**Hand-over note: desktop filament 3D printer for a makers' club network**

I visited a group of school and evening clubs. They want a desktop 3D printer that members can build from a kit, understand by looking at it and repair themselves. They will take three a year. Money is tight, so this is a cheap machine.

What they need:

- Prints up to 220 x 220 mm and 250 mm high, weighing up to 1 kg.
- PLA from 1.75 mm filament, with the nozzle at up to 230 °C and the head moving at 100 mm/s.
- The middle of the print surface may sink no more than 0.2 mm under the heaviest print.
- If the power fails, nothing may drop.
- The machine stands on a bench space 500 mm wide and 650 mm deep, under a shelf 600 mm up. Moving parts and hanging leads must stay inside that space.
- One teenager carries it to a cupboard, so it must weigh under 8 kg.
- The rooms are heated by day and damp at night, roughly 30 to 70 % humidity. It must not jam or go slack from that.
- Members must see the print from the front and both sides.
- Final assembly and levelling are done with hand tools.

What it must fit:

- The clubs' stock of V6-pattern nozzles, M6 thread.
- Their spool stand, which stays separate, behind the machine.
- 230 V mains through an ordinary IEC lead. No finger may reach a live part, exposed metal is earthed, and one switch cuts everything.

Our side is a small prototype workshop with saws, a lathe, a milling machine, a sheet laser, a press brake and plastic printers. Suppliers nearby do casting, moulding, welding, coating, circuit boards, springs and wood, and the usual catalogues deliver profiles, bearings, drives and electronics within days.

# The design

**What the brief asks of the drives**

A 1 kg print on a bed of about 0.6 kg is 16 N to lift. In the plane, the forces are only acceleration and rolling friction. Stiffness, room and cost therefore decide more than power.

**Design decisions**

1. **The print moves only up and down.** A bed that slides front to back would shake up to 1.6 kg. A light gantry with its carriage is about 0.6 kg, so the head moves in the top plane and the bed only sinks.

2. **One belt in an H, with both motors on the frame.** A motor on the gantry would add 0.28 kg to it. Two crossed belts would avoid racking, but the second needs a level of its own outside the rails. One open GT2 belt, 6 mm wide and cut from 2.6 m to about 2.4 m, fits inside the slots of 20 x 20 extrusion. The slot mouths it passes through are milled from 6.2 to 8 mm, which leaves 1 mm a side. The spare 0.2 m is cut off, because it would hang in a loop in front of the head, almost down to the nozzle's level, and could brush a print or the front left rod. The short turn that stays is 59 mm above the nozzle.

3. **The frame follows from the travel.**
   - Width: 250 travel + 50 carriage + 2 x 35 truck + 20 rail = 390 mm.
   - Depth: 249.5 travel + 68 truck + 42.5 for the stops + 20 rail = 380 mm.
   - Height: the bed's top is at 125 mm when down and the nozzle at 418 mm. The beam's axis is 62 mm above the nozzle, so the frame is 490 mm high.

4. **Drive force is ample.** A 0.2 N m running torque on a pulley of 12.73 mm pitch diameter gives 31 N a motor, or 63 N from two. Accelerating 0.6 kg at 3 m/s² takes 2 N. The XY motors are therefore set to 0.6 A, half their rated current, which still leaves about 31 N from two. A diagonal at 100 mm/s turns one motor at 141/40 = 3.5 turns a second.

5. **Racking is the price of the H.**
   - In a pure sideways push at the rated current's full running force, the belt pulls the gantry's ends opposite ways: 31 N x 0.36 m = 11 N m.
   - The wheels on each side are 39 mm apart, so two diagonal wheels could see about 290 N, and twice that at the motors' holding torque of 0.4 N m. The 0.6 A setting halves both, to about 145 and 290 N. A 5 N push gives about 23 N.
   - Each truck plate is 8 mm acrylic. An aluminium key runs through it into the beam's slot, so the couple does not rest on the friction of two M4 screws.
   - Eccentric bushes move each gantry axle by up to 0.75 mm to set preload and take up wear.

6. **The carriage hangs on three wheels.** One runs above the beam and two below, 38 mm apart, on a 4 mm aluminium plate. The upper axle's slot sets the preload. The acetal wheels are 23 mm across on 625 bearings and run on the slot's edges, so no separate track is needed.

7. **Four M5 rods lift the bed by its corners.**
   - Two rods at the rear would leave the front edge hanging. Two motors could lose step with each other. One motor and one closed 1380 mm belt turn all four rods.
   - The thread rises 0.8 mm a turn: 0.8/(π x 4.48) = 0.057, well under a friction of about 0.15, so the bed stays up without power.
   - At one-sixth efficiency, 2π x 0.2 N m / 0.8 mm / 6 gives 260 N against the 16 N needed.
   - With its pulley's set screws slack, a rod turns alone, which levels that corner.
   - Nuts locked on the two rear rods are the end stops, so a stalled drive squeezes only a short length of rod.

8. **The bed is thin board on deep ribs.**
   - A bare 4 mm MDF board, taken as a beam 380 wide over 318 mm, sinks 1.1 mm under 10 N (E = 3,000 MPa).
   - One 24 mm rib with 148 mm of board has I ≈ 21,600 mm⁴: 10 x 312³/(48 x 3,000 x 21,600) = 0.10 mm. Six ribs are halved into a grid and glued on.

9. **Damp must not jam the bed.** Printed sliders guide it on the uprights. Two spring plungers push it to the front and right, with 0.95 mm of free play behind for swelling. The lifting nuts float sideways, but the pushed bed leaves them only 0.25 mm on one side. A rod bent by more steers the bed, so the rods must be checked for that.

10. **Heat stays below the neck.** The stainless heat break has a neck of 3.4 mm outside, 2 mm inside and 4 mm long. Over 180 K it passes 0.016 x 5.94 x 180/4 = 4.3 W, which six fins and a 25 mm fan must carry away. Mount and cap are flame-retardant ABS and grip only the sink's neck, but the cap ends about 5 mm above the heater block. A heating trial must show that sink and cap stay cool enough.

11. **The feeder stays on the frame.** It sits behind the rear rail and pushes filament through a PTFE tube. The spring gives about 31 N, and the lever's arms of 24.5 and 15.5 mm make that about 50 N on the filament. The long tube makes retraction less crisp.

12. **Mains stays in one corner.** A bought 12 V, 30 A supply hangs under the base panel. A cover sleeves its terminals, holds the fused, switched inlet and separates mains from 12 V. The controller is an Arduino Mega 2560 with a driver shield, on a tray under the rear rail in a fan's air. The Z motor's 5 mm plate is aluminium and earths the motor through the lower rear rail; acrylic would leave it unearthed.

13. **Leads follow the moving tube.** The head's eight wires are tied round the PTFE tube, whose slack hangs in a loop behind the frame. They then run down the slot of the rear right upright. The Y and Z switch leads use the rear left one.

**Making three a year**

No piece pays for a mould or die.

- Rails, uprights and beam: 6063-T6 extrusion, sawn. The two top cross rails are cut as a pair, because they space the gantry's tracks.
- Flat pieces: laser-cut MDF, acrylic and aluminium. Bearing seats are finished with a cutter, and the T-shaped tongues of the corner plates are milled.
- Controller tray: laser-cut and bent 5052-H32.
- Wheels, spacers, bushes, heat sink and heat break: turned.
- Heater block: sawn bar, drilled. Truck keys: milled.
- Driver shield and feeder spring: made to order by suppliers.
- Sliders, feeder, covers, head mount and belt grips: printed.
- Bought: motors, pulleys, belts, bearings, rods, brackets, nozzle, heater, fans, switches and most electronics.

**Assembly and service**

1. Put the slot nuts in, then join uprights and lower rails with the lower foot plates and brackets.
2. Fit rods, pulleys, Z motor and Z belt.
3. Hang the controller. Lower the panel with its supply over the rods and screw the upper foot plates on it. Fit the terminal cover from below, wire the supply and close the lid.
4. Wind the ribbed bed down all four rods, between its stop nuts.
5. Build the top frame on its corner plates and screw it to the uprights.
6. Fit the XY motors and feeder, then lay in the beam with its carriage. Hang the gantry wheels and set their eccentrics.
7. Thread the H-belt, cut off its spare 0.2 m and tuck the end back through the carriage plate. Tension the belt by sliding the motors, and level the bed rod by rod.

A worn wheel is replaced with its bearing. A nozzle unscrews from below.

**Check against the brief**

- Print space 220 x 220 x 250 mm: met, 250 x 249.5 x 293 mm.
- 1 kg print: met for lifting, 260 N against 16 N.
- 100 mm/s: motor speed and force suffice; print quality to be tested.
- 230 °C with PLA: 40 W heater; to be tested.
- Bed sinks under 0.2 mm: about 0.1 mm estimated for a whole rib; to be tested. The rib's half-depth notch at mid-span, the bare board at the corners and the creep of MDF must still be added.
- Nothing drops without power: met by the thread.
- Bench space: met but for the tube. Width is 434 mm over the trucks. Depth is 426 mm over the motors and about 530 mm with the tube's loop as drawn, the head near the rear. Height is then about 530 mm over the tube. Its course with the head elsewhere, under the 600 mm shelf, has to be worked out. How far the free tube swings in fast moves is to be tested.
- Under 8 kg: 6.5 to 7.5 kg estimated; to be weighed.
- Humidity: 0.95 mm of swelling is taken up; the board's growth from 30 to 70 % is to be worked out and tested.
- View from front and sides: met, the frame is open.
- Hand tools: met if everything that is pressed, staked, melted in, glued or soldered arrives made up.
- Nozzles, filament and separate spool stand: met.
- Mains safety: terminals covered and one switch for everything; to be tested electrically. Earthing of all exposed metal: missed. The frame is earthed, and the Z motor through its plate, but the gantry and the rods sit in plastic and are not bonded to it. They carry or adjoin only 12 V. Before release, they and the metal of carriage and hot end must be bonded to the frame over their full travel. Leads that follow gantry and carriage without snagging, and a contact that rubs on each turning rod, have to be worked out.
- Three a year: met without tooling. Cheap: not costed; to be priced before release.
- Built, understood and repaired by members: not shown; a club has to try a kit.

Trade-offs I accept:

- Racking limits acceleration.
- The bed moves at only 2.5 mm/s.
- The bed is unheated, which suits PLA and little else.

Risks I do not accept:

- A stall may dent wheels even at the XY motors' 0.6 A. A lower current that wheels and truck plates can bear has to be worked out.
- There is no emergency stop. The mains switch cuts every drive, but it sits at the rear, and the bed can press on a hand with 260 N, or about twice that at the motor's holding torque. The Z motor's current must come down, and the clubs be asked if that switch is enough.
- Only firmware and the mains switch guard the heater against overheating. There is no separate thermal cut-out. Before release, the heater needs one that works without the firmware. Its kind, rating and place have to be worked out in a heating trial, because a usual thermal fuse that opens at 240 °C can't be held at the nozzle's 230 °C. The model still lacks both this cut-out and the missing earth bonding.

design.py (build123d, millimetres) builds the pieces and their assembly, and ends with product, the parts list, where each made piece names the folder of its shop programs. Its other words: bodies: what moves as one, the first standing still; joins: how the copies of a body hold; joints: a tree, each at 0 in the pose drawn; stops: copies that meet at the end of a range; couples: gears, screws, belts and cables; followers: pushed along until they touch; springs: their two ends; cables: drawn only; order: each copy with the way it comes from, and how far; show: about six seconds of the product at work; carries: the load of its use; yearly: how many are made in a year; spec: the ratings, loads, sizes and flows of such a product; drives: what moves each axis; tools: tool points with their payload. Part 1 of 4:

FILE: design.py
"""Home-built H-bot filament printer: an open frame of 20 x 20 extrusion, one belt laid in an H
in the slots of the top rails, and a fibreboard bed on four belted M5 rods."""

import math
from functools import cache

from build123d import *


# Extrusion 20 x 20, slot 6, core for M5
PROFILE, PROFILE_R, CORE = 20, 1.5, 4.2
SLOT, LIP, LIP_R = 6.2, 1.8, 0.4
CAVITY, CAVITY_DEPTH, SLOT_FLOOR, SLOT_DEPTH = 11, 3.4, 5.6, 6.1
BELT_MOUTH, BELT_MOUTH_DEPTH = 8, 2.3  # a slot's mouth, milled wide where the belt passes in and out
HALF = PROFILE / 2

# Frame
WIDTH, DEPTH, HEIGHT = 390, 380, 490
LEG = 70
UPRIGHT = HEIGHT - PROFILE
CROSS_RAIL, SIDE_RAIL = WIDTH - 2 * PROFILE, DEPTH - 2 * PROFILE
POST_X, POST_Y = WIDTH / 2 - HALF, DEPTH / 2 - HALF
TOP_Z, LOW_Z = HEIGHT - HALF, LEG + HALF
DECK = LEG + PROFILE
CORE_THREAD = 13
THIN, THICK = 3, 5  # the usual sheet thicknesses
M3_CLEAR, M4_CLEAR, M5_CLEAR = 3.4, 4.5, 5.5
BUTTON_HEAD, WASHER_T = 0.55, 0.8  # a button head's height in diameters; M4 and large M3 washers
PILOT = 2.2  # for tapping screws of 2.9
PLAY, LEAD_IN = 0.3, 0.3

# Top corners
CORNER_T, TONGUE, TONGUE_W, TONGUE_NOSE, RIB_W, SHOULDER_CUTTER = 4, 16, 9, 1, 5.9, 3
TONGUE_SCREW = 18.5
SPACER_D, SPACER_BORE = 8, 5.3
SHIM, IDLER_SPACER, WHEEL_SPACER = 1, 1.5, 8.5
CORNER_SLEEVE = PROFILE - 2 * CORNER_T

# Lower corners
FOOT_REACH, FOOT_HOLES = 51, (21, 41)
BRACKET, BRACKET_W, BRACKET_HOLE, GUSSET = 20, 17, 11, 1.5
PAD_W, PAD_H = 19.6, LEG - THIN - BRACKET
PANEL_PITCH, PANEL_HOLE, PANEL_NOTCH = 86, 5, 0.7

# Bearings: bore, outside, width, top of the inner ring, rim of the shield
B625, B623, F695 = (5, 16, 5, 8.5, 13), (3, 10, 4, 5.2, 8), (5, 13, 4, 7.6, 11)
FLANGE_D, FLANGE_T, FLANGED_SEAT, BALL_R, RACE_DEPTH = 15, 1, 12.96, 0.8, 0.5

# GT2 belt, 6 wide, and its 20-tooth pulleys
BELT_W, BELT_T, BELT_PITCH = 6, 1.4, 2
TEETH, PULLEY_D, PULLEY_HUB_D = 20, 12.2, 16
PULLEY_FLANGE, PULLEY_FACE, PULLEY_HUB = 1, 7, 8
PULLEY_H = PULLEY_FLANGE + PULLEY_FACE + PULLEY_HUB
PULLEY_BELT, PULLEY_SCREW = PULLEY_FLANGE + PULLEY_FACE / 2, PULLEY_H - PULLEY_HUB / 2
MM_A_TURN = TEETH * BELT_PITCH

# NEMA 17 stepper: four M3 on a square of 31, pilot 22 x 2, shaft 5 with a flat
MOTOR, MOTOR_L, MOTOR_HOLES, MOTOR_PILOT, PILOT_H = 42, 40, 31, 22, 2
SHAFT_D, SHAFT_L, SHAFT_FLAT, FLAT_L = 5, 24, 2, 18
FRONT_CAP, REAR_CAP, MOTOR_THREAD = 8, 10, 4.5
ROTOR_D, YOKE_D, POLES, POLE_W = 22, 36, 8, 4
MOTOR_SEAT = 23

# Wheels and gantry
WHEEL_D, WHEEL_W, CROWN_R, WHEEL_SEAT, WHEEL_LIP = 23, 7, 4, 15.92, 14
STAKE_D, STAKE_H, STAKE_MOUTH = 15.2, 0.3, 17.4
IDLER_CROWN_R = 30
WHEEL_PRESS = 0.07  # preload, taken up by axle, plate and tyre; it is set at each Y wheel's eccentric bush, and at the top X axle's slot
WHEEL_OFF = HALF - LIP_R + math.sqrt((CROWN_R + LIP_R) ** 2 - (SLOT / 2 + LIP_R) ** 2) + WHEEL_D / 2 - CROWN_R - WHEEL_PRESS
BELT_BACK = F695[1] / 2 + BELT_T  # from an extrusion's axis to the back of the belt in its slot
IDLER_OFF = BELT_BACK + WHEEL_D / 2
BEAM = CROSS_RAIL - 4
TRUCK_L, TRUCK_IN, TRUCK_OUT, TRUCK_NOSE, TRUCK_R = 68, 35, 32, 47, 6  # from the side rail's axis
TRUCK_T = 8  # it carries the H-belt's racking couple
TRUCK_SCREWS = (21, 31.5)
TRUCK_Z = HALF + SHIM
KEY_L, KEY_W, KEY_R, KEY_X, KEY_HEAD_W, KEY_HEAD, KEY_HOLE = 32, 6.1, 2.2, -27, 16, 2, 4.2
KEY_TOE, KEY_RELIEF, KEY_RELIEF_L, KEY_SLOT, KEY_SLOT_R = 3, 3.5, 21, 6.15, 2  # the relief clears the nuts on a plate of thin sheet too
TRUCK_GRIP = SHIM + TRUCK_T + KEY_HEAD
ECCENTRIC, AXLE_BORE, BOSS_SEAT, BOSS_PLAY, BOSS_L = 0.75, 5.1, 9, 0.05, 7  # the boss ends under the washer in a plate of thin sheet too
SEAT_D, SEAT_T, HEXAGON, AXLE_WASHER_T = 15, 2, 10, 2
BUSH_H = WHEEL_SPACER - IDLER_SPACER
GANTRY_Y = 121.5
Y_REACH = POST_Y - TONGUE_SCREW - 5.5 / 2 - TRUCK_L / 2

# Carriage, from the beam's axis
CARRIAGE_X = 60
CARRIAGE_W, CARRIAGE_T, CARRIAGE_DROP, CARRIAGE_SIDE = 50, 4, 34, 26
SHOULDER_H, SHOULDER_HOLE, CARRIAGE_R, NECK_R, PRELOAD = 16, (16, 11.5), 4, 7, 1
WHEEL_BASE = 38
BELT_SLOTS, BELT_SLOT_W, BELT_SLOT_H = (12, 20), 3, 7
TOOTH_W, TOOTH_H, GRIP_TEETH, GRIP_WALL = 1, 0.7, 6, 2
MOUNT_SCREWS, MOUNT_HOLE = (-19.5, -29.5), 3.2
PLATE_BACK = B625[2] / 2 + WHEEL_SPACER
PLATE_FRONT = PLATE_BACK + CARRIAGE_T
X_REACH = POST_X - TRUCK_IN - CARRIAGE_W / 2
LOOP = 8  # the left belt end's turn, in front of its clip

# Hot end behind the beam: groove mount 16 with a groove of 12 x 6, M6 nozzle
HEAD_Y, SINK_TOP = 16, -11
NECK_D, GROOVE_D, COLLAR, GROOVE_H, LOWER_COLLAR = 16, 12, 3.7, 6, 2.3
FIN_D, FIN_ROOT, FINS, FIN_T, FIN_GAP = 22, 9, 6, 1.25, 1.5
SINK_L = COLLAR + GROOVE_H + LOWER_COLLAR + FINS * (FIN_T + FIN_GAP)
TUBE_D, TUBE_BORE, FILAMENT_BORE, FITTING_L, FITTING_H, FITTING_SEAT, TAP_LEAD = 4, 4.2, 2, 5, 12, 6, 2.5
BREAK_HOT, BREAK_NECK, BREAK_COLLAR, BREAK_RELIEF, BREAK_COLD, SINK_THREAD = 5, 4, 1, 2, 9, 10
HOT_THREAD, BREAK_NECK_D, BREAK_COLLAR_D, BREAK_RELIEF_D, BREAK_CHAMFER = 6, 3.4, 9, 4.6, 0.6
BREAK_SEAT, BREAK_CONE = BREAK_HOT + BREAK_NECK + BREAK_COLLAR, 0.5
BLOCK_W, BLOCK_FRONT, BLOCK_REAR, BLOCK_H = 16, 16, 10, 12
HEATER_D, HEATER_L, HEATER_Y, SENSOR_D, SENSOR_Y, SENSOR_Z = 6, 15, -9, 3, 6, 7
NOZZLE_THREAD, NOZZLE_L = 7.5, 5  # V6 pattern
SINK_Z = SINK_TOP - SINK_L
BLOCK_Z = SINK_Z - BREAK_COLLAR - BREAK_NECK - BLOCK_H
NOZZLE_Z = SINK_Z - BREAK_SEAT - NOZZLE_THREAD
TIP_Z = NOZZLE_Z - NOZZLE_L
CLAMP_TOP, CLAMP_LAND, CLAMP_GAP = SINK_TOP - COLLAR - 0.1, GROOVE_H - 0.2, 0.4
CLAMP_W, CLAMP_H, CLAMP_FRONT, STEM_W, STEM_H, STEM_BACK, STEM_TAPER, STEM_EDGE = 28, 8, 8, 13, 18, 2, 6, 4
FAN, FAN_T, FAN_HOLES, FAN_BORE, FAN_HUB = 25, 10, 20, 23.4, 13
CAP_BACK, FUNNEL, CAP_SILL = 35, 5, 1
FAN_Z = MOUNT_SCREWS[0] - FAN_HOLES / 2

# Lever microswitch, 20 x 10 x 6.4, holes 9.5 apart
SWITCH_L, SWITCH_H, SWITCH_T, SWITCH_HOLES, SWITCH_HOLE_Y, LEVER_TIP = 20, 10, 6.4, 9.5, 2.7, 14
LEVER_TRIP, LEVER_AT_STOP = 11.5, 10.8  # from the switch's base; the lever lies flat at 10.3
LEVER_ROOT, LEVER_T, LEVER_W = -7.5, 0.3, 4
SWITCH_SET, SWITCH_SLOT, SWITCH_WALL, SWITCH_NUT, SWITCH_NUT_H = 1.5, 2.4, 3.8, 4, 1.6  # each switch slides 1.5 either way on two M2 screws
SWITCH_EAR = 2 * SWITCH_SET + SWITCH_NUT + 4
X_SWITCH = (X_REACH - POST_X + IDLER_OFF + WHEEL_D / 2 + LEVER_AT_STOP, IDLER_OFF + SWITCH_T / 2, -6)

# Z stage
ROD_OFF, ROD_L, ROD_TOP, LEAD = 21, 415, 472, 0.8  # all four rods end under the gantry's idlers
ROD_X, ROD_Y = POST_X - ROD_OFF, POST_Y - ROD_OFF
ROD_HOLE, FOOT_ROD_HOLE, FLANGE_ROOM = 7, 12.5, (15.5, 1.2)
BED_T, BED_TOP, BED_NOTCH, BED_HOLE = 4, 342, 1.2, 5.5
BED_RIB_H, BED_RIB_L, BED_RIBS = 24, 312, (-148, 0, 148)
SLIDER_PLAY, SLIDER_REACH, SLIDER_BASE, SLIDER_H, WING, BOSS_D = 0.5, 30, 4, 22, 5, 15
BED_SHIFT = SLIDER_PLAY - 0.05  # two plungers hold the bed against the front and right uprights; the play left behind it takes the board's swelling
SLIDER_SCREW, INSERT_D, LIFTING_NUT, LIFTING_NUT_H, NUT_POCKET, NUT_POCKET_H = (21, 0), 4, 8, 4, 9.4, 4.2
PLUNGER_L, PLUNGER_PROUD, PLUNGER_PILOT = 15, 1, 3.3  # its pin stands at half its stroke
PIN_D, PIN_L, PIN_COLLAR_D, PIN_COLLAR = 1.6, 4, 2.6, 1
HOME_BOSS_D, HOME_SCREW_L, HOME_SCREW_PROUD, HOME_PILOT = 7, 10, 2, 2.5
HOME_SCREW = (HALF + SLIDER_PLAY + HOME_BOSS_D / 2, HOME_BOSS_D / 2 - HALF)
THIN_NUT, NUT_H, STOP_NUT_D, STOP_NUT_H = 2.5, 4.7, 11.8, 5
Z_BELT = LEG + IDLER_SPACER + F695[2] + SHIM / 2
Z_PULLEY = Z_BELT - PULLEY_BELT
Z_MOTOR_Y, Z_IDLER = 147, (27, 128)  # idlers
Z_PLATE_W, Z_PLATE_FRONT, Z_PLATE_REAR, Z_PLATE_SCREW, Z_SLACK, Z_TAKE_UP = 68, 120, 195, 24, 4, 8
NOZZLE_GAP, FIRST_LAYER, HOME_GAP = 0.1, 0.3, 1  # from nozzle to bed: at the stop, at the first layer, and where the Z switch trips
Z_UP, Z_FIRST, Z_HOME = (TOP_Z + TIP_Z - gap - BED_TOP for gap in (NOZZLE_GAP, FIRST_LAYER, HOME_GAP))
Z_DOWN = DECK + 2 * THIN + 1 + BED_RIB_H + BED_T - BED_TOP

# XY motors behind the rear corners
XY_MOTOR = (POST_X - BELT_BACK + PULLEY_D / 2 + BELT_T, 213)
MOTOR_Z = UPRIGHT - THIN
MOTOR_PLATE_SCREWS, MOTOR_PLATE_EDGE, TENSION = (130, 150), 23, 3

# Feeder behind the rear rail, from its motor's face and axis
FEEDER_Y, FEEDER_SCREW = 213, 14
DRIVE_D, DRIVE_L, DRIVE_ROOT, DRIVE_Z = 9, 11, 7.5, 5
FEED_Z, FEED_Y = 13, 4.5
PINCH_GAP, PINCH_BOSS, PINCH_PLAY = 1.1, 0.5, 0.3  # filament of 1.75 lifts the lever off its stop
PINCH_Y = DRIVE_ROOT / 2 + PINCH_GAP + B623[1] / 2
FEEDER_H, FEEDER_FRONT, FEEDER_BACK, FITTING_INSERT_D = 18, 8, 22, 7
BUSH_D, BUSH_BORE, BUSH_L, BUSH_FLANGE, LEVER_PLAY = 5, 3.2, 17.5, 2, 0.15
ARM_X, ARM_END, TAIL, TAIL_Y, LEVER_TURN = (-20, -12.5), -20, 11, (8, 11), 5
SPRING_Y, SPRING_D, SPRING_WIRE, SPRING_COILS, SPRING_FREE, SPRING_SEAT = -9, 7, 1, 8, 30, 2
SPRING_L = FEEDER_FRONT - ARM_X[1] + 2 * SPRING_SEAT
FEED_BORE, FEEDER_NOSE, FEED_MOUTH, FEED_CONE, TUBE_SEAT = 2.4, 5.6, 5, 3.5, 5

# Clear tabs on the rear rail
TAB_W, TAB_TIP, TAB_REACH, TAB_SCREW, TAB_HOLE = 45, 18, 36, 15, (28, 5)
CLIP_X, CLIP_SCREW, CLIP_W, CLIP_FRONT, CLIP_REACH = -109, 5.25, 22, 7, 18
EYE, EYE_Z, EYE_TILT, TRUMPET_R, GUIDE_LEG = 14, 440, 45, 4, 4

# Switch holder on the rear left upright
HOLDER_T, HOLDER_SCREW_Z, HOLDER_FRONT, HOLDER_BOTTOM, HOLDER_KEY = 7, 457, 147, 442, 1.5
Y_SWITCH = (-WIDTH / 2 - HOLDER_T - SWITCH_T, Y_REACH + IDLER_OFF + WHEEL_D / 2 + LEVER_AT_STOP, TOP_Z - 7.5)
Z_SWITCH = (-WIDTH / 2, 156.5, BED_TOP + Z_HOME + SLIDER_H + HOME_SCREW_PROUD + LEVER_TRIP)
SLOT_COVER_L, SLOT_COVER_Z = 200, 230

# Supply, 12 V 30 A in the 215 x 115 x 50 case, and its terminal cover
SUPPLY, SUPPLY_X, SUPPLY_HOLES = (115, 215, 50), -86, (50, 150)
VENTS, VENT_PITCH, VENT, VENT_Y = 26, 6, (17, 2.2), 4
STEP_L, LEDGE_H, STRIP, STRIP_Y = 18, 10, (13, 13), 98.5  # the case's open step, with the barrier strip on its ledge
TERMINALS, TERMINAL_PITCH, MAINS_TERMINALS = 9, 9.5, 3  # L, N, earth, three minus, three plus
TERMINAL_Z = DECK - LEDGE_H - STRIP[1] / 2
COVER_W, COVER_H, COVER_WALL, COVER_FACE, COVER_X, COVER_EAR = 79, 36, 2.4, 8, -84, 9.5
INLET, INLET_FLANGE, INLET_SCREWS = (47, 27, 26), (77, 31, 2.5), 67  # IEC 60320 C14 module for the usual cut-out of 47.5 x 27.5
HOOD_W, HOOD_FRONT, HOOD_REAR, BARRIER, LID_BOSS_D, LID_PILOT = SUPPLY[0] + 2 * (PLAY + COVER_WALL), 83, 116, 2, 7, 9
LID_Z = LEG - COVER_H + COVER_WALL
RECESS_Y, RECESS_Z = SUPPLY[1] / 2 + PLAY + COVER_WALL, 55  # in the hood's corner, for the Z belt's take-up
DC_WIRE, MAINS_WIRE, DC_NOTCH_Y, EARTH_NOTCH_Y, TIE_LUG, TIE_HOLE, EARTH_X = 3, 2.5, 106, 133, 6, 3, 50

# Controller: a driver shield on a Mega 2560; places on both count from the Mega's corner at the USB end
MEGA, BOARD_T, MEGA_AT = (101.6, 53.3), 1.6, (74, 154)
MEGA_HOLES = ((14, 2.5), (96.5, 2.5), (66, 35.6))
HEADER_PITCH, HEADER_PIN, SOCKET_H = 2.54, 0.64, 8.5
HEADERS = ((27.94, 2.54, 8), (50.8, 2.54, 6), (18.8, 50.8, 10), (45.72, 50.8, 8))  # Arduino R3 headers: first pin, pins
SHIELD, SHIELD_R = (-8, 110, -4, 57), 2
SHIELD_HOLES = [(x, y) for x in (SHIELD[0] + 4, SHIELD[1] - 4) for y in (SHIELD[2] + 4, SHIELD[3] - 4)]
PLUGS = {**{name: (6 + 22 * k, 16) for k, name in enumerate("ABZE")},
         **{name: (70 + 9 * k, 1.2) for k, name in enumerate(("X switch", "Y switch", "Z switch", "Thermistor"))},
         "Board fan": (72, 52), "Fan": (82, 52), "Spare": (92, 52), "Heater": (104, 14), "Supply": (104, 39)}
DRIVERS = [(PLUGS[name][0], 30.5) for name in "ABZE"]
DRIVER, DRIVER_ROWS, DRIVER_SINK, TRIMMER_X, STRIP_BODY, STRIP_PIN = (20.3, 15.2), 12.7, (9, 9, 5), -7, 2.5, 10.5
TRIMMER_HOLE, TERMINAL_HOLE = 6, 10  # a screwdriver's ways through the panel
TRAY_T, TRAY_R, TRAY_W, TRAY_Z, TRAY_FRONT, TRAY_SCREW = 2, 2, 64, 12, 42, 24
TRAY_X = MEGA_AT[0] + (SHIELD[2] + SHIELD[3]) / 2
SHORT_STANDOFF, LONG_STANDOFF, STANDOFF_D, USB_WINDOW = 8, 25, 4.2, (38, 15, 20, 14)
MEGA_Z, SHIELD_Z = TRAY_Z + SHORT_STANDOFF, TRAY_Z + LONG_STANDOFF
BOARD_FAN = (MEGA_AT[0] + DRIVERS[0][1], SIDE_RAIL / 2, 49)  # it blows along the row of drivers
SPARE_LEAD = (100, 200, 404)

UP, DOWN, LEFT, RIGHT, FRONT, REAR = (0, 0, 1), (0, 0, -1), (-1, 0, 0), (1, 0, 0), (0, -1, 0), (0, 1, 0)
STANDING, HANGING = (Align.CENTER, Align.CENTER, Align.MIN), (Align.CENTER, Align.CENTER, Align.MAX)
SIDES = (-1, 1)


# ---------------------------------------------------------------- helpers

def seat(point, normal=UP, along=None):
    """A place whose z is the normal and whose x runs along."""
    return Location(Plane(origin=point, z_dir=normal, x_dir=along or (REAR if normal[0] else RIGHT)))


def block(x0, x1, y0, y1, z0, z1):
    return Solid.make_box(x1 - x0, y1 - y0, z1 - z0, Plane((x0, y0, z0)))


def drilled(point, way, diameter, depth):
    return Solid.make_cylinder(diameter / 2, depth, Plane(origin=point, z_dir=way))


def lead_in(point, way, diameter):
    """The chamfer at a hole's mouth."""
    return Solid.make_cone(diameter / 2 + LEAD_IN, diameter / 2, LEAD_IN, Plane(origin=point, z_dir=way))


def turned(points):
    """A piece of revolution about z, from its (radius, z) outline."""
    with BuildPart() as piece:
        with BuildSketch(Plane.XZ):
            Polygon(*points, align=None)
        revolve(axis=Axis.Z)
    return piece.part


def ring(bore, outside, height):
    with BuildPart() as piece:
        with BuildSketch():
            Circle(outside / 2)
            Circle(bore / 2, mode=Mode.SUBTRACT)
        extrude(amount=height)
    return piece.part


def spacer(height):
    with BuildPart() as piece:
        Cylinder(SPACER_D / 2, height, align=STANDING)
        with Locations((0, 0, height)):
            CounterSinkHole(SPACER_BORE / 2, SPACER_BORE / 2 + LEAD_IN, counter_sink_angle=90)
    return piece.part


def square_of(pitch, x=0, y=0):
    return [(x + i * pitch / 2, y + j * pitch / 2) for i in SIDES for j in SIDES]


def on_mega(x, y, z=0):
    """A place on the controller, in the product."""
    return MEGA_AT[0] + y, MEGA_AT[1] - x, z


def belt_outline(wheels, offset):
    """One side of a closed belt. wheels: (x, y, radius) anticlockwise; a negative radius bears on the belt's back."""
    circles = [(Vector(x, y), (r if r > 0 else r - BELT_T) + offset) for x, y, r in wheels]
    normals = [math.atan2((b - a).Y, (b - a).X) - math.acos((ra - rb) / (b - a).length)
               for (a, ra), (b, rb) in zip(circles, circles[1:] + circles[:1])]
    on = lambda k, angle: circles[k][0] + Vector(math.cos(angle), math.sin(angle)) * circles[k][1]
    edges = []
    for k, (_, radius) in enumerate(circles):
        start, end = normals[k - 1], normals[k]
        wrap = (end - start) % math.tau if radius > 0 else -((start - end) % math.tau)
        edges.append(Edge.make_three_point_arc(on(k, start), on(k, start + wrap / 2), on(k, end)))
        edges.append(Edge.make_line(on(k, end), on((k + 1) % len(circles), end)))
    return Face(Wire(edges))


def closed_belt(wheels):
    outside, inside = belt_outline(wheels, BELT_T), belt_outline(wheels, 0)
    with BuildPart() as belt:
        with BuildSketch():
            add(outside)
            add(inside, mode=Mode.SUBTRACT)
        extrude(amount=BELT_W / 2, both=True)
    return belt.part


# ---------------------------------------------------------------- extrusions

@cache
def profile_section():
    side = [(SLOT / 2, 0), (SLOT / 2, LIP), (CAVITY / 2, LIP), (CAVITY / 2, CAVITY_DEPTH), (SLOT_FLOOR / 2, SLOT_DEPTH)]
    slot = [(HALF - deep, across) for across, deep in side] + [(HALF - deep, -across) for across, deep in side[::-1]]
    with BuildSketch() as section:
        RectangleRounded(PROFILE, PROFILE, PROFILE_R)
        Circle(CORE / 2, mode=Mode.SUBTRACT)
        with PolarLocations(0, 4):
            Polygon(*slot, align=None, mode=Mode.SUBTRACT)
        mouths = [v for v in section.vertices() if math.isclose(abs(v.X) + abs(v.Y), HALF + SLOT / 2) and math.isclose(abs(v.X * v.Y), HALF * SLOT / 2)]
        fillet(mouths, LIP_R)
    return section.sketch


def extrusion(length):
    section = profile_section()
    with BuildPart() as bar:
        extrude(section, amount=length / 2, both=True)
    return bar.part


def make_upright():
    bar = extrusion(UPRIGHT)
    with BuildPart() as upright:
        add(bar)
        with Locations((0, 0, UPRIGHT / 2)):
            Cylinder(5 / 2, CORE_THREAD, align=HANGING, mode=Mode.SUBTRACT)  # M5 for the corner screw
        add(lead_in((0, 0, UPRIGHT / 2), DOWN, 5), mode=Mode.SUBTRACT)
    return upright.part


def make_cross_rail():
    """The top two are sawn as a pair, since they space the gantry's tracks."""
    return extrusion(CROSS_RAIL)


def make_side_rail():
    return extrusion(SIDE_RAIL)


def belt_rail(length, sides):
    """The mouths that the belt passes through leave it 1 a side."""
    bar = extrusion(length)
    with BuildPart() as rail:
        add(bar)
        with Locations([(side * HALF, 0) for side in sides]):
            Box(2 * BELT_MOUTH_DEPTH, BELT_MOUTH, length, mode=Mode.SUBTRACT)
    return rail.part


def make_top_side_rail():
    """Its +x face is the inner one."""
    return belt_rail(SIDE_RAIL, (1,))


def make_beam():
    return belt_rail(BEAM, SIDES)


# ---------------------------------------------------------------- frame; corner pieces lie about the upright's axis, x and y along its rails

def corner_outline():
    with BuildSketch() as outline:
        Rectangle(PROFILE, PROFILE)
        fillet(outline.vertices().sort_by(Axis((0, 0, 0), (1, 1, 0)))[0], PROFILE_R)
        with PolarLocations(HALF + TONGUE / 2, 2, angular_range=180):
            Rectangle(TONGUE, TONGUE_W)
        chamfer([v for v in outline.vertices() if math.isclose(max(v.X, v.Y), HALF + TONGUE)], TONGUE_NOSE)
        Circle(M5_CLEAR / 2, mode=Mode.SUBTRACT)
    return outline.sketch


def make_corner_plate():
    """Its two T-shaped tongues slide into the rails' slots; set screws wedge them under the lips."""
    outline = corner_outline()
    with BuildPart() as plate:
        extrude(outline, amount=-CORNER_T)
        with BuildSketch():
            with PolarLocations(HALF + TONGUE / 2, 2, angular_range=180):
                with GridLocations(0, RIB_W + SHOULDER_CUTTER, 1, 2):
                    SlotCenterToCenter(TONGUE, SHOULDER_CUTTER)  # the cutter runs out in the square
        extrude(amount=-LIP, mode=Mode.SUBTRACT)
        with PolarLocations(TONGUE_SCREW, 2, angular_range=180):
            Hole(3 / 2)
    return plate.part


def foot_plate(rod_hole):
    notch = HALF + PLAY
    with BuildPart() as plate:
        with BuildSketch():
            Polygon((notch, -HALF), (FOOT_REACH, -HALF), (FOOT_REACH, HALF), (HALF, FOOT_REACH), (-HALF, FOOT_REACH), (-HALF, notch), (notch, notch), align=None)
            with Locations([(u, 0) for u in FOOT_HOLES] + [(0, u) for u in FOOT_HOLES]):
                Circle(M4_CLEAR / 2, mode=Mode.SUBTRACT)
            with Locations((ROD_OFF, ROD_OFF)):
                Circle(rod_hole / 2, mode=Mode.SUBTRACT)
        extrude(amount=THIN)
    return plate.part


def make_upper_foot_plate():
    """Its hole takes a socket for the rod's nut; the recess under it holds the upper bearing's flange down."""
    blank = foot_plate(FOOT_ROD_HOLE)
    with BuildPart() as plate:
        add(blank)
        add(drilled((ROD_OFF, ROD_OFF, 0), UP, *FLANGE_ROOM), mode=Mode.SUBTRACT)
    return plate.part


def make_lower_foot_plate():
    blank = foot_plate(FLANGED_SEAT)  # bearing seat
    with BuildPart() as plate:
        add(blank)
        add(lead_in((ROD_OFF, ROD_OFF, 0), UP, FLANGED_SEAT), mode=Mode.SUBTRACT)
    return plate.part


def make_leg_pad():
    with BuildPart() as pad:
        with BuildSketch():
            Rectangle(PAD_H, PAD_W)
            Circle(M4_CLEAR / 2, mode=Mode.SUBTRACT)
        extrude(amount=THIN)
    return pad.part


CORNERS = [Location((sx * POST_X, sy * POST_Y, 0), (0, 0, 90 * k)) for k, (sx, sy) in enumerate(((-1, -1), (1, -1), (1, 1), (-1, 1)))]
LEG_FACES = [corner * turn for corner in CORNERS for turn in (Rot(0, 0, 0), Rot(0, 0, 90))]  # x along a rail
RODS = [(sx * ROD_X, sy * ROD_Y) for sx, sy in ((-1, -1), (1, -1), (1, 1), (-1, 1))]
PANEL_SCREWS = [seat((k * PANEL_PITCH, side * POST_Y, DECK), UP, RIGHT) for side in SIDES for k in (-1, 0, 1)] + [
    seat((side * POST_X, k * PANEL_PITCH, DECK), UP, REAR) for side in SIDES for k in (-1, 0, 1)]
SUPPLY_SCREWS = [(SUPPLY_X + i * SUPPLY_HOLES[0] / 2, j * SUPPLY_HOLES[1] / 2) for i in SIDES for j in SIDES]
SLIDER_SCREWS = [corner * Pos(*at) for corner in CORNERS for at in (SLIDER_SCREW, SLIDER_SCREW[::-1])]


def make_base_panel():
    with BuildPart() as panel:
        with BuildSketch():
            Rectangle(WIDTH, DEPTH)
            with Locations(CORNERS):
                Rectangle(PROFILE + 2 * PANEL_NOTCH, PROFILE + 2 * PANEL_NOTCH, mode=Mode.SUBTRACT)
            screws = PANEL_SCREWS + [face * Pos(u, 0) for face in LEG_FACES for u in FOOT_HOLES]
            with Locations([(screw.position.X, screw.position.Y) for screw in screws]):
                Circle(PANEL_HOLE / 2, mode=Mode.SUBTRACT)
            with Locations(SUPPLY_SCREWS):
                Circle(M4_CLEAR / 2, mode=Mode.SUBTRACT)
            with Locations(RODS):
                Circle(FLANGED_SEAT / 2, mode=Mode.SUBTRACT)  # bearing seats
            with Locations([on_mega(x + TRIMMER_X, y) for x, y in DRIVERS]):
                Circle(TRIMMER_HOLE / 2, mode=Mode.SUBTRACT)
            with Locations([on_mega(*PLUGS[name]) for name in ("Supply", "Heater")]):
                Circle(TERMINAL_HOLE / 2, mode=Mode.SUBTRACT)
        extrude(amount=THIN)
        add([lead_in((x, y, THIN), DOWN, FLANGED_SEAT) for x, y in RODS], mode=Mode.SUBTRACT)
    return panel.part


def make_harness_tab():
    with BuildPart() as tab:
        with BuildSketch() as outline:
            Polygon((-TAB_W / 2, HALF - 2), (-TAB_W / 2, -HALF - 2), (-TAB_TIP / 2, -TAB_REACH), (TAB_TIP / 2, -TAB_REACH),
                    (TAB_W / 2, -HALF - 2), (TAB_W / 2, HALF - 2), align=None)
            fillet(outline.vertices(), 2)
            with GridLocations(2 * TAB_SCREW, 0, 2, 1):
                Circle(M4_CLEAR / 2, mode=Mode.SUBTRACT)
            with Locations((0, -TAB_HOLE[0])):
                Circle(TAB_HOLE[1] / 2, mode=Mode.SUBTRACT)
        extrude(amount=THIN)
    return tab.part


GUIDE = Pos(CLIP_X, POST_Y, HEIGHT)
EYE_AT = Location((0, FEEDER_Y + FEED_Y - POST_Y, EYE_Z - HEIGHT), (0, EYE_TILT, 0))  # z runs with the filament


def make_filament_guide():
    """The filament comes up from a spool on its own stand into a trumpet behind the rear rail; a tube takes it from there to the feeder in one wide bend."""
    _, y, z = EYE_AT.position
    root, foot, throat = CLIP_REACH - GUIDE_LEG, y - EYE / 2, FEED_BORE / 2
    with BuildPart() as bore:
        with BuildSketch(Plane.XZ):
            with BuildLine():
                flare = RadiusArc((throat + TRUMPET_R, -EYE / 2), (throat, TRUMPET_R - EYE / 2), TRUMPET_R)
                Polyline(flare @ 1, (throat, EYE / 2 - TUBE_SEAT), (TUBE_BORE / 2, EYE / 2 - TUBE_SEAT), (TUBE_BORE / 2, EYE / 2), (0, EYE / 2), (0, -EYE / 2), flare @ 0)
            make_face()
        revolve(axis=Axis.Z)
    with BuildPart() as guide:
        with BuildSketch() as outline:
            with Locations((0, -CLIP_FRONT)):
                Rectangle(CLIP_W, CLIP_FRONT + CLIP_REACH, align=(Align.CENTER, Align.MIN))
            fillet(outline.vertices().group_by(Axis.Y)[0], 4)
            with GridLocations(2 * CLIP_SCREW, 0, 2, 1):
                Circle(M4_CLEAR / 2, mode=Mode.SUBTRACT)
        extrude(amount=THIN)
        with BuildSketch(Plane.YZ):  # leg and eye
            Polygon((root, 0), (foot - GUIDE_LEG, z + CLIP_W / 2), (foot - GUIDE_LEG, z - CLIP_W / 2), (foot, z - CLIP_W / 2), (foot, z + CLIP_W / 2), (CLIP_REACH, 0), align=None)
        extrude(amount=CLIP_W / 2, both=True)
        with Locations(EYE_AT):
            Box(EYE, EYE, EYE)
            add(bore.part, mode=Mode.SUBTRACT)
    return guide.part


# ---------------------------------------------------------------- Z stage

def make_bed():
    with BuildPart() as bed:
        with BuildSketch():
            Rectangle(WIDTH, DEPTH)
            with Locations(CORNERS):
                Rectangle(PROFILE + 2 * BED_NOTCH, PROFILE + 2 * BED_NOTCH, mode=Mode.SUBTRACT)
            with Locations(RODS):
                Circle(ROD_HOLE / 2, mode=Mode.SUBTRACT)
            with Locations(SLIDER_SCREWS):
                Circle(BED_HOLE / 2, mode=Mode.SUBTRACT)  # wide, so that each slider is set to its upright with a feeler
        extrude(amount=BED_T)
    return bed.part


def make_bed_rib():
    """Six are halved into a grid, which is glued under the bed on a flat table."""
    with BuildPart() as rib:
        with BuildSketch():
            Rectangle(BED_RIB_L, BED_RIB_H)
            with Locations([(at, BED_RIB_H / 2) for at in BED_RIBS]):
                Rectangle(BED_T + 0.2, BED_RIB_H, mode=Mode.SUBTRACT)
        extrude(amount=BED_T / 2, both=True)
    return rib.part


def make_slider():
    face = HALF + SLIDER_PLAY
    back, neck = face + WING, BOSS_D / 2 / math.sqrt(2)
    with BuildPart() as slider:
        with BuildSketch():
            Polygon((face, -HALF), (SLIDER_REACH, -HALF), (SLIDER_REACH, SLIDER_REACH), (-HALF, SLIDER_REACH), (-HALF, face), (face, face), align=None)
        extrude(amount=SLIDER_BASE)
        with BuildSketch():
            with BuildLine() as wall:
                Polyline((ROD_OFF - neck, ROD_OFF + neck), (back - 2 * neck, back), (-HALF, back), (-HALF, face), (face, face), (face, -HALF),
                         (back, -HALF), (back, back - 2 * neck), (ROD_OFF + neck, ROD_OFF - neck))
                ThreePointArc((ROD_OFF + neck, ROD_OFF - neck), (ROD_OFF + neck, ROD_OFF + neck), (ROD_OFF - neck, ROD_OFF + neck))
                fillet([v for v in wall.vertices() if math.isclose(v.X + v.Y, 2 * (back - neck))], 8)
            make_face()
        extrude(amount=SLIDER_H)
        with BuildSketch():
            with Locations((ROD_OFF, ROD_OFF)):
                Rectangle(NUT_POCKET, NUT_POCKET)  # the square nut floats sideways in it
        extrude(amount=NUT_POCKET_H, mode=Mode.SUBTRACT)
        with Locations((ROD_OFF, ROD_OFF)):
            Hole(ROD_HOLE / 2)
        with Locations(SLIDER_SCREW, SLIDER_SCREW[::-1]):
            Hole(INSERT_D / 2)
        add([lead_in((*at, SLIDER_BASE), DOWN, INSERT_D) for at in (SLIDER_SCREW, SLIDER_SCREW[::-1])], mode=Mode.SUBTRACT)
        guides = [e for e in slider.edges().filter_by_position(Axis.Z, 0, 0) if math.isclose(max(e.center().X, e.center().Y), face)]
        chamfer(guides, 2 * LEAD_IN)  # leads it on to the upright
    return slider.part


PLUNGERS = [Rot(0, 0, turn) * seat((0, 0, SLIDER_H / 2), RIGHT) for turn in (0, 90)]  # from the upright's axis, into a slot of each inner face


def make_sprung_slider():
    """The rear left one: it takes the two plungers, and the screw that works the Z switch."""
    plain = make_slider()
    with BuildPart() as slider:
        add(plain)
        add(drilled((*HOME_SCREW, SLIDER_BASE), UP, HOME_BOSS_D, SLIDER_H - SLIDER_BASE))
        add(drilled((*HOME_SCREW, SLIDER_H), DOWN, HOME_PILOT, HOME_SCREW_L + 2), mode=Mode.SUBTRACT)
        with Locations(PLUNGERS):
            Cylinder(PLUNGER_PILOT / 2, ROD_OFF, align=STANDING, mode=Mode.SUBTRACT)
    return slider.part


def make_z_motor_plate():
    """About the motor's axis."""
    with BuildPart() as plate:
        with BuildSketch():
            with Locations((0, Z_PLATE_FRONT - Z_MOTOR_Y)):
                RectangleRounded(Z_PLATE_W, Z_PLATE_REAR - Z_PLATE_FRONT, 4, align=(Align.CENTER, Align.MIN))
            Circle(MOTOR_SEAT / 2, mode=Mode.SUBTRACT)
            with Locations(square_of(MOTOR_HOLES)):
                Circle(M3_CLEAR / 2, mode=Mode.SUBTRACT)
            with Locations([(side * Z_IDLER[0], Z_IDLER[1] - Z_MOTOR_Y) for side in SIDES]):
                Circle(M5_CLEAR / 2, mode=Mode.SUBTRACT)
            with Locations([(side * Z_PLATE_SCREW, POST_Y - Z_MOTOR_Y + (Z_TAKE_UP - Z_SLACK) / 2) for side in SIDES]):
                SlotCenterToCenter(Z_SLACK + Z_TAKE_UP, M4_CLEAR, rotation=90, mode=Mode.SUBTRACT)  # they tension the belt
        extrude(amount=THICK)
    return plate.part


def make_z_belt():
    pulleys = [(x, y, PULLEY_D / 2) for x, y in RODS]
    idler = lambda side: (side * Z_IDLER[0], Z_IDLER[1], -F695[1] / 2)
    return closed_belt([*pulleys[:3], idler(1), (0, Z_MOTOR_Y, PULLEY_D / 2), idler(-1), pulleys[3]])


# ---------------------------------------------------------------- gantry and carriage

def make_xy_motor_plate():
    """The right one, as it lies under the rear rail; the left one is the same, turned over."""
    x, y = XY_MOTOR
    start, notch, rear = MOTOR_PLATE_SCREWS[0] - HALF, CROSS_RAIL / 2 - PLAY, DEPTH / 2
    with BuildPart() as plate:
        with BuildSketch() as outline:
            Polygon((start, rear - PROFILE), (notch, rear - PROFILE), (notch, rear), (x + MOTOR_PLATE_EDGE, rear),
                    (x + MOTOR_PLATE_EDGE, y + MOTOR_PLATE_EDGE), (x - MOTOR_PLATE_EDGE, y + MOTOR_PLATE_EDGE), (start, rear), align=None)
            fillet([v for v in outline.vertices() if not math.isclose(v.X, notch)], 2)
            with Locations(XY_MOTOR):
                SlotCenterToCenter(TENSION, MOTOR_SEAT, rotation=90, mode=Mode.SUBTRACT)
            with Locations(square_of(MOTOR_HOLES, x, y)):
                SlotCenterToCenter(TENSION, M3_CLEAR, rotation=90, mode=Mode.SUBTRACT)  # they tension the belt
            with Locations([(at, POST_Y) for at in MOTOR_PLATE_SCREWS]):
                Circle(M4_CLEAR / 2, mode=Mode.SUBTRACT)
        extrude(amount=THIN)
    return plate.part


TRUCK_AXLES = [(x, side * IDLER_OFF) for x in (WHEEL_OFF, -IDLER_OFF) for side in SIDES]  # two wheels, two belt idlers
TRUCK_BUSHES = [(x, y - math.copysign(ECCENTRIC, y)) for x, y in TRUCK_AXLES]


def truck_outline():
    with BuildSketch() as outline:
        with Locations(((TRUCK_OUT - TRUCK_IN) / 2, 0)):
            RectangleRounded(TRUCK_IN + TRUCK_OUT, TRUCK_L, TRUCK_R)
        with Locations((-TRUCK_IN, 0)):
            RectangleRounded(2 * (TRUCK_NOSE - TRUCK_IN), PROFILE, 3)
    return outline.sketch


def make_truck_plate():
    """About the point where the axes of beam and side rail cross; +x is outward."""
    outline = truck_outline()
    with BuildPart() as plate:
        with BuildSketch():
            add(outline)
            with Locations(TRUCK_BUSHES):
                Circle(BOSS_SEAT / 2, mode=Mode.SUBTRACT)
            with Locations((KEY_X, 0)):
                RectangleRounded(KEY_L + 2 * PLAY, KEY_SLOT, KEY_SLOT_R, mode=Mode.SUBTRACT)
        extrude(amount=TRUCK_T)
        add([lead_in((*at, 0), UP, BOSS_SEAT) for at in TRUCK_BUSHES], mode=Mode.SUBTRACT)
    return plate.part


def make_truck_key():
    """From the beam's top. Its head spreads the screws' pull over the plate; its web keys the plate to the beam's slot, on a toe at each side of the nuts."""
    with BuildPart() as key:
        with BuildSketch(Plane.XY.offset(TRUCK_GRIP)):
            with Locations((KEY_X, 0)):
                RectangleRounded(KEY_L, KEY_HEAD_W, KEY_R)
        extrude(amount=-KEY_HEAD)
        with BuildSketch(Plane.XY.offset(-KEY_TOE)):
            with Locations((KEY_X, 0)):
                RectangleRounded(KEY_L, KEY_W, KEY_R)
        extrude(amount=KEY_TOE + SHIM + TRUCK_T)
        with Locations((-sum(TRUCK_SCREWS) / 2, 0, -KEY_TOE)):
            Box(KEY_RELIEF_L, KEY_HEAD_W, KEY_RELIEF, align=STANDING, mode=Mode.SUBTRACT)
        with Locations([(-at, 0) for at in TRUCK_SCREWS]):
            Hole(KEY_HOLE / 2)
    return key.part


def make_truck_shim():
    """A fork round the key, which lifts the truck plate clear of the side rail."""
    end = POST_X - BEAM / 2
    with BuildPart() as shim:
        with BuildSketch():
            with Locations((-(TRUCK_NOSE + end) / 2, 0)):
                RectangleRounded(TRUCK_NOSE - end, PROFILE - 2 * PROFILE_R, 2)
            with Locations((KEY_X, 0)):
                Rectangle(KEY_L + 2 * PLAY, KEY_W + PLAY, mode=Mode.SUBTRACT)
        extrude(amount=SHIM)
    return shim.part


def make_axle_bush():
    """From the truck plate's underside. Its flange and a wide washer take the axle's lean into the plate; a spanner turns it to set the wheel on its rail."""
    with BuildPart() as bush:
        Cylinder((BOSS_SEAT - BOSS_PLAY) / 2, BOSS_L, align=STANDING)
        chamfer(bush.edges().sort_by(Axis.Z)[-1], LEAD_IN)
        Cylinder(SEAT_D / 2, SEAT_T, align=HANGING)
        with BuildSketch():
            RegularPolygon(HEXAGON / 2, 6, major_radius=False)
        extrude(amount=-BUSH_H)
        with Locations((0, ECCENTRIC)):
            Hole(AXLE_BORE / 2)
    return bush.part


def bearing_seat(staked):
    """The room for a 625 bearing, which is pressed in from above against a lip; a hot cone then stakes the mouth over its outer ring."""
    floor, r, top = -B625[2] / 2, WHEEL_SEAT / 2, WHEEL_W / 2
    mouth = [(r, -floor), (STAKE_D / 2, -floor), (STAKE_D / 2, STAKE_H - floor), (STAKE_MOUTH / 2, top)] if staked else [(r, top - LEAD_IN), (r + LEAD_IN, top)]
    return turned([(0, -WHEEL_W), (WHEEL_LIP / 2, -WHEEL_W), (WHEEL_LIP / 2, floor), (r, floor), *mouth, (0, top)])


def crowned(crown, staked):
    room = bearing_seat(staked)
    edge = WHEEL_D / 2 - crown + math.sqrt(crown ** 2 - (WHEEL_W / 2) ** 2)
    with BuildPart() as wheel:
        with BuildSketch(Plane.XZ):
            with BuildLine():
                Polyline((edge, WHEEL_W / 2), (0, WHEEL_W / 2), (0, -WHEEL_W / 2), (edge, -WHEEL_W / 2))
                ThreePointArc((edge, -WHEEL_W / 2), (WHEEL_D / 2, 0), (edge, WHEEL_W / 2))
            make_face()
        revolve(axis=Axis.Z)
        add(room, mode=Mode.SUBTRACT)
    return wheel.part


def make_wheel(staked=True):
    return crowned(CROWN_R, staked)


def make_belt_idler(staked=True):
    """Wider than the belt, which its low crown keeps in the middle; it runs free in the milled mouths of both slots."""
    return crowned(IDLER_CROWN_R, staked)


def make_wheel_spacer():
    return spacer(WHEEL_SPACER)


def make_idler_spacer():
    return spacer(IDLER_SPACER)


def make_corner_sleeve():
    return spacer(CORNER_SLEEVE)


LOWER_AXLES = [(side * WHEEL_BASE / 2, -WHEEL_OFF) for side in SIDES]
CARRIAGE_HOLES = [(0, at) for at in MOUNT_SCREWS] + [(side * SHOULDER_HOLE[0], SHOULDER_HOLE[1]) for side in SIDES]


def make_carriage_plate():
    """Flat, with y up and the origin on the beam's axis; z = 0 is its back."""
    w = CARRIAGE_W / 2
    with BuildPart() as plate:
        with BuildSketch() as outline:
            with BuildLine():
                Polyline((-w, -CARRIAGE_SIDE), (-w, SHOULDER_H), (-NECK_R - 3, SHOULDER_H), (-NECK_R, WHEEL_OFF),
                         (NECK_R, WHEEL_OFF), (NECK_R + 3, SHOULDER_H), (w, SHOULDER_H), (w, -CARRIAGE_SIDE))
                ThreePointArc((w, -CARRIAGE_SIDE), (0, -CARRIAGE_DROP), (-w, -CARRIAGE_SIDE))
            make_face()
            fillet([v for v in outline.vertices() if math.isclose(abs(v.X), w)], CARRIAGE_R)
            with Locations((0, WHEEL_OFF)):
                Circle(NECK_R)
            with Locations((0, WHEEL_OFF)):
                SlotCenterToCenter(2 * PRELOAD, SPACER_BORE, rotation=90, mode=Mode.SUBTRACT)  # sets the wheels' preload
            with Locations(LOWER_AXLES):
                Circle(5 / 2, mode=Mode.SUBTRACT)  # M5
            with Locations([(side * at, 0) for side in SIDES for at in BELT_SLOTS]):
                Rectangle(BELT_SLOT_W, BELT_SLOT_H, mode=Mode.SUBTRACT)
            with Locations(CARRIAGE_HOLES):
                Circle(MOUNT_HOLE / 2, mode=Mode.SUBTRACT)
        extrude(amount=CARRIAGE_T)
    return plate.part



def make_belt_side_run():
    """The right one; the left one is the same, turned over."""
    return closed_belt([(POST_X, -POST_Y, F695[1] / 2), (*XY_MOTOR, PULLEY_D / 2)])


def make_belt_beam_run():
    """The rear one, from the beam's axis: along its slot, and round an idler at each end into the side run."""
    x, r = POST_X - IDLER_OFF, WHEEL_D / 2
    with BuildPart() as run:
        with BuildSketch():
            with Locations((0, IDLER_OFF)):
                SlotCenterToCenter(2 * x, 2 * (r + BELT_T))
                SlotCenterToCenter(2 * x, 2 * r, mode=Mode.SUBTRACT)
            Rectangle(2 * (x + r), 2 * (IDLER_OFF - 2), mode=Mode.INTERSECT)
        extrude(amount=BELT_W / 2, both=True)
    return run.part


BELT_IN, BELT_OUT = BELT_SLOTS[0] + (BELT_SLOT_W - BELT_T) / 2, BELT_SLOTS[1] - (BELT_SLOT_W - BELT_T) / 2
BELT_LEAD, BELT_FACE, BELT_LAP = -BELT_BACK - BELT_T / 2, -PLATE_FRONT - BELT_T, 7
BELT_TUCK = BELT_LEAD - BELT_T + 0.1  # the end lies on the back of the taut run


def strip(path):
    """A length of belt along a line in the xy plane."""
    face = Face(path.offset_2d(BELT_T / 2, side=Side.BOTH))
    return Solid.extrude(face.moved(Pos(0, 0, -BELT_W / 2)), (0, 0, BELT_W))


def woven(side, front):
    """A belt end's two legs: out through the inner slot of the carriage plate, and back through the outer one to close the eye."""
    with BuildLine() as outward:
        FilletPolyline((side * (BELT_OUT + BELT_LAP + 2), BELT_LEAD), (side * BELT_IN, BELT_LEAD), (side * BELT_IN, front), radius=BELT_T)
    with BuildLine() as inward:
        FilletPolyline((side * BELT_OUT, front), (side * BELT_OUT, BELT_TUCK), (side * (BELT_OUT + BELT_LAP), BELT_TUCK), radius=BELT_T)
    return [strip(outward.wire()), strip(inward.wire())]

WEDGE_T, GRIP_H, GRIP_L = BELT_SLOT_W - BELT_T, BELT_SLOT_H - 2 * PLAY, GRIP_TEETH * BELT_PITCH
ALONG_LEG = [-PLATE_BACK - (k + 0.5) * BELT_PITCH for k in range(GRIP_TEETH)]


def teeth(places):
    """Teeth that stand in the belt's toothed face; each place lies on the belt's middle line, with its way to that face."""
    with BuildPart() as row:
        with Locations([seat((x, y, 0), way, UP) * Pos(0, 0, BELT_T / 2) for x, y, way in places]):
            Box(GRIP_H, TOOTH_W, TOOTH_H, align=HANGING)
    return row.solids()


def wedge_teeth():
    return teeth([*[(x, y, way) for x, way in ((BELT_IN, LEFT), (BELT_OUT, RIGHT)) for y in ALONG_LEG[:2]],
                  *[((BELT_IN + BELT_OUT + side * BELT_PITCH) / 2, BELT_FACE, FRONT) for side in SIDES]])


def clip_teeth():
    return teeth([(-BELT_IN, y, RIGHT) for y in ALONG_LEG])


def make_belt_wedge():
    """As on the carriage. A staple with six teeth, laid over the right end where it wraps the web; the slots keep its legs in mesh, and the belt's pull draws it tight."""
    width, depth, row = BELT_OUT - BELT_IN + BELT_T, BELT_T / 2 - BELT_FACE - PLATE_BACK, wedge_teeth()
    with BuildPart() as wedge:
        with BuildSketch() as outline:
            with Locations(((BELT_IN + BELT_OUT) / 2, -PLATE_BACK)):
                Rectangle(width + 2 * WEDGE_T, depth + GRIP_WALL, align=(Align.CENTER, Align.MAX))
                Rectangle(width, depth, align=(Align.CENTER, Align.MAX), mode=Mode.SUBTRACT)
            fillet(outline.vertices().group_by(Axis.Y)[0], GRIP_WALL)
        extrude(amount=GRIP_H / 2, both=True)
        add(row)
    return wedge.part


def make_belt_clip():
    """As on the carriage. The left end is pressed edgewise into its six teeth; the belt's pull seats it on the plate, with its nose in the inner slot."""
    back, face, tip, row = -BELT_IN - BELT_T / 2, BELT_T / 2 - BELT_IN, -PLATE_BACK - GRIP_L, clip_teeth()
    with BuildPart() as clip:
        add(block(back - GRIP_WALL, face + WEDGE_T + GRIP_WALL, tip, -PLATE_FRONT, -GRIP_H / 2 - GRIP_WALL, GRIP_H / 2))
        add(block(face, face + WEDGE_T, -PLATE_FRONT, -PLATE_BACK, -GRIP_H / 2, GRIP_H / 2))
        add(block(back, face, tip, -PLATE_FRONT, -GRIP_H / 2, GRIP_H / 2), mode=Mode.SUBTRACT)
        add(row)
    return clip.part


def make_belt_end():
    """The right end, drawn tight round the web between the slots."""
    middle = (PLATE_BACK + PLATE_FRONT) / 2
    with BuildLine() as turn:
        FilletPolyline((BELT_IN, -middle), (BELT_IN, BELT_FACE), (BELT_OUT, BELT_FACE), (BELT_OUT, -middle), radius=BELT_T)
    bands, gaps = [*woven(1, -middle - 0.5), strip(turn.wire())], wedge_teeth()
    with BuildPart() as end:
        add(bands)
        add(gaps, mode=Mode.SUBTRACT)
    return end.part


def make_belt_tail():
    """The left end: its spare length is cut off, and the rest turns back close in front of the clip."""
    start = -PLATE_BACK - GRIP_L - 1
    with BuildLine() as loop:
        FilletPolyline((-BELT_OUT, start), (-BELT_OUT, start - LOOP), (-BELT_IN, start - LOOP), (-BELT_IN, start), radius=2 * BELT_T)
    bands, gaps = [*woven(-1, start - 1), strip(loop.wire())], clip_teeth()
    with BuildPart() as tail:
        add(bands)
        add(gaps, mode=Mode.SUBTRACT)
    return tail.part


# ---------------------------------------------------------------- hot end; mount and cap lie as on the carriage, from the beam's axis

def make_heat_sink():
    with BuildPart() as sink:
        Cylinder(FIN_ROOT / 2, SINK_L, align=STANDING)
        with Locations([(0, 0, k * (FIN_T + FIN_GAP)) for k in range(FINS)]):
            Cylinder(FIN_D / 2, FIN_T, align=STANDING)
        with Locations((0, 0, SINK_L)):
            Cylinder(NECK_D / 2, COLLAR, align=HANGING)
            Cylinder(GROOVE_D / 2, COLLAR + GROOVE_H, align=HANGING)
        with Locations((0, 0, SINK_L - COLLAR - GROOVE_H)):
            Cylinder(NECK_D / 2, LOWER_COLLAR, align=HANGING)
        Hole(TUBE_BORE / 2)
        Cylinder(HOT_THREAD / 2, SINK_THREAD, align=STANDING, mode=Mode.SUBTRACT)  # M6
        Cylinder(5 / 2, SINK_THREAD + TAP_LEAD, align=STANDING, mode=Mode.SUBTRACT)
        with Locations((0, 0, SINK_L)):
            Cylinder(HOT_THREAD / 2, FITTING_SEAT, align=HANGING, mode=Mode.SUBTRACT)  # M6
            Cylinder(5 / 2, FITTING_SEAT + TAP_LEAD, align=HANGING, mode=Mode.SUBTRACT)
        add([lead_in((0, 0, 0), UP, HOT_THREAD), lead_in((0, 0, SINK_L), DOWN, HOT_THREAD)], mode=Mode.SUBTRACT)
    return sink.part


def make_heat_break():
    """M6 at both ends of a thin neck; its collar draws up against the sink, and the nozzle against its hot end. The bore is reamed and polished."""
    r, bore, top, c = HOT_THREAD / 2, FILAMENT_BORE / 2, BREAK_SEAT + BREAK_COLD, BREAK_CHAMFER
    steps = ((BREAK_NECK_D, BREAK_HOT, BREAK_NECK), (BREAK_COLLAR_D, BREAK_HOT + BREAK_NECK, BREAK_COLLAR), (BREAK_RELIEF_D, BREAK_SEAT, BREAK_RELIEF))
    return turned([(bore, 0), (r - c, 0), (r, c), (r, BREAK_HOT), *[(d / 2, z) for d, start, length in steps for z in (start, start + length)],
                   (r, BREAK_SEAT + BREAK_RELIEF), (r, top - c), (r - c, top), (bore + BREAK_CONE, top), (bore, top - BREAK_CONE)])


def make_heater_block():
    """About the nozzle's axis, from its underside."""
    with BuildPart() as heater:
        add(block(-BLOCK_W / 2, BLOCK_W / 2, -BLOCK_FRONT, BLOCK_REAR, 0, BLOCK_H))
        Hole(HOT_THREAD / 2)  # M6
        add(drilled((-BLOCK_W / 2, HEATER_Y, BLOCK_H / 2), RIGHT, HEATER_D, BLOCK_W), mode=Mode.SUBTRACT)
        add(drilled((0, -BLOCK_FRONT, BLOCK_H / 2), REAR, 3, BLOCK_FRONT + HEATER_Y), mode=Mode.SUBTRACT)  # M3
        add(drilled((-BLOCK_W / 2, SENSOR_Y, SENSOR_Z), RIGHT, SENSOR_D + 0.1, BLOCK_W), mode=Mode.SUBTRACT)
        add(drilled((0, SENSOR_Y, 0), UP, 3, SENSOR_Z), mode=Mode.SUBTRACT)  # M3
    return heater.part


def neck_room():
    """What mount and cap leave free round the sink: they grip its groove only."""
    land = CLAMP_TOP - CLAMP_LAND
    fins = SINK_TOP - COLLAR - GROOVE_H - LOWER_COLLAR - 0.5
    room = turned([(0, CLAMP_TOP), (GROOVE_D / 2, CLAMP_TOP), (GROOVE_D / 2, land), (NECK_D / 2 + PLAY, land), (NECK_D / 2 + PLAY, fins),
                   (FIN_D / 2 + 0.7, fins), (FIN_D / 2 + 0.7, BLOCK_Z), (0, BLOCK_Z)])
    return Pos(0, HEAD_Y) * room


CLAMP_SCREWS = [(side * FAN_HOLES / 2, MOUNT_SCREWS[0]) for side in SIDES]


def make_head_mount():
    """Its stem passes between the lower wheels, and tapers to part the air that leaves the fins."""
    room = neck_room()
    with BuildPart() as mount:
        with BuildSketch(Plane.XY.offset(CLAMP_TOP)):
            side = [(STEM_W / 2, -PLATE_BACK), (STEM_W / 2, STEM_BACK - STEM_TAPER), (STEM_EDGE / 2, STEM_BACK)]
            Polygon(*side, *[(-x, y) for x, y in side[::-1]], align=None)
        extrude(amount=-STEM_H)
        add(block(-STEM_W / 2, STEM_W / 2, -PLATE_BACK, CLAMP_FRONT, CLAMP_TOP - CLAMP_H, CLAMP_TOP))
        add(block(-CLAMP_W / 2, CLAMP_W / 2, CLAMP_FRONT, HEAD_Y - CLAMP_GAP / 2, CLAMP_TOP - CLAMP_H, CLAMP_TOP))
        add(room, mode=Mode.SUBTRACT)
        add([drilled((0, -PLATE_BACK, z), REAR, PILOT, 10.5) for z in MOUNT_SCREWS], mode=Mode.SUBTRACT)
        add([drilled((x, HEAD_Y, z), FRONT, PILOT, HEAD_Y - CLAMP_FRONT) for x, z in CLAMP_SCREWS], mode=Mode.SUBTRACT)
    return mount.part


X_SWITCH_AT = seat(X_SWITCH, FRONT, UP)


def switch_holes(place):
    return [place * Pos(side * SWITCH_HOLES / 2, SWITCH_HOLE_Y) for side in SIDES]


def switch_slots(face):
    """The room for a switch's two screws and their captive nuts. face: its place on the face that carries it, z into the piece."""
    with BuildPart() as room:
        with BuildSketch():
            with Locations(switch_holes(Location())):
                SlotCenterToCenter(2 * SWITCH_SET, SWITCH_SLOT, rotation=90)
        extrude(amount=SWITCH_WALL)
        with Locations(switch_holes(Pos(0, 0, SWITCH_WALL))):
            Box(SWITCH_NUT + PLAY, 2 * SWITCH_SET + SWITCH_NUT + 1, SWITCH_L, align=STANDING)
    return [face * solid for solid in room.solids()]


def make_head_cap():
    """Clamps the sink, funnels the fan's whole ring on to all the fins, and carries the X switch on a wing."""
    room, slots = neck_room(), switch_slots(X_SWITCH_AT * Rot(0, 180, 0))
    x, y, z = X_SWITCH
    front, sill, foot = HEAD_Y + CLAMP_GAP / 2, SINK_Z - 0.1, FAN_Z - FAN / 2 - 0.5
    with BuildPart() as cap:
        with BuildSketch(Plane.YZ):
            Polygon((front, sill), (HEAD_Y + BLOCK_REAR + 0.5, sill), (CAP_BACK - THIN, foot), (CAP_BACK, foot), (CAP_BACK, CLAMP_TOP), (front, CLAMP_TOP), align=None)
        extrude(amount=CLAMP_W / 2, both=True)
        add(block(x - SWITCH_HOLE_Y - SWITCH_EAR / 2, -CLAMP_W / 2, y, CAP_BACK, CLAMP_TOP - CLAMP_H, z + SWITCH_L / 2 - 1))
        add(room, mode=Mode.SUBTRACT)
        add(block(-FIN_D / 2, FIN_D / 2, HEAD_Y, CAP_BACK, sill + CAP_SILL, CLAMP_TOP - CLAMP_H), mode=Mode.SUBTRACT)
        with Locations(seat((0, CAP_BACK, FAN_Z), FRONT)):
            Cone(FAN_BORE / 2, FAN_BORE / 2 - FUNNEL, FUNNEL, align=STANDING, mode=Mode.SUBTRACT)
        add([drilled((x, CAP_BACK, z), FRONT, 3.2, CAP_BACK - HEAD_Y) for x, z in CLAMP_SCREWS], mode=Mode.SUBTRACT)
        add(slots, mode=Mode.SUBTRACT)
    return cap.part
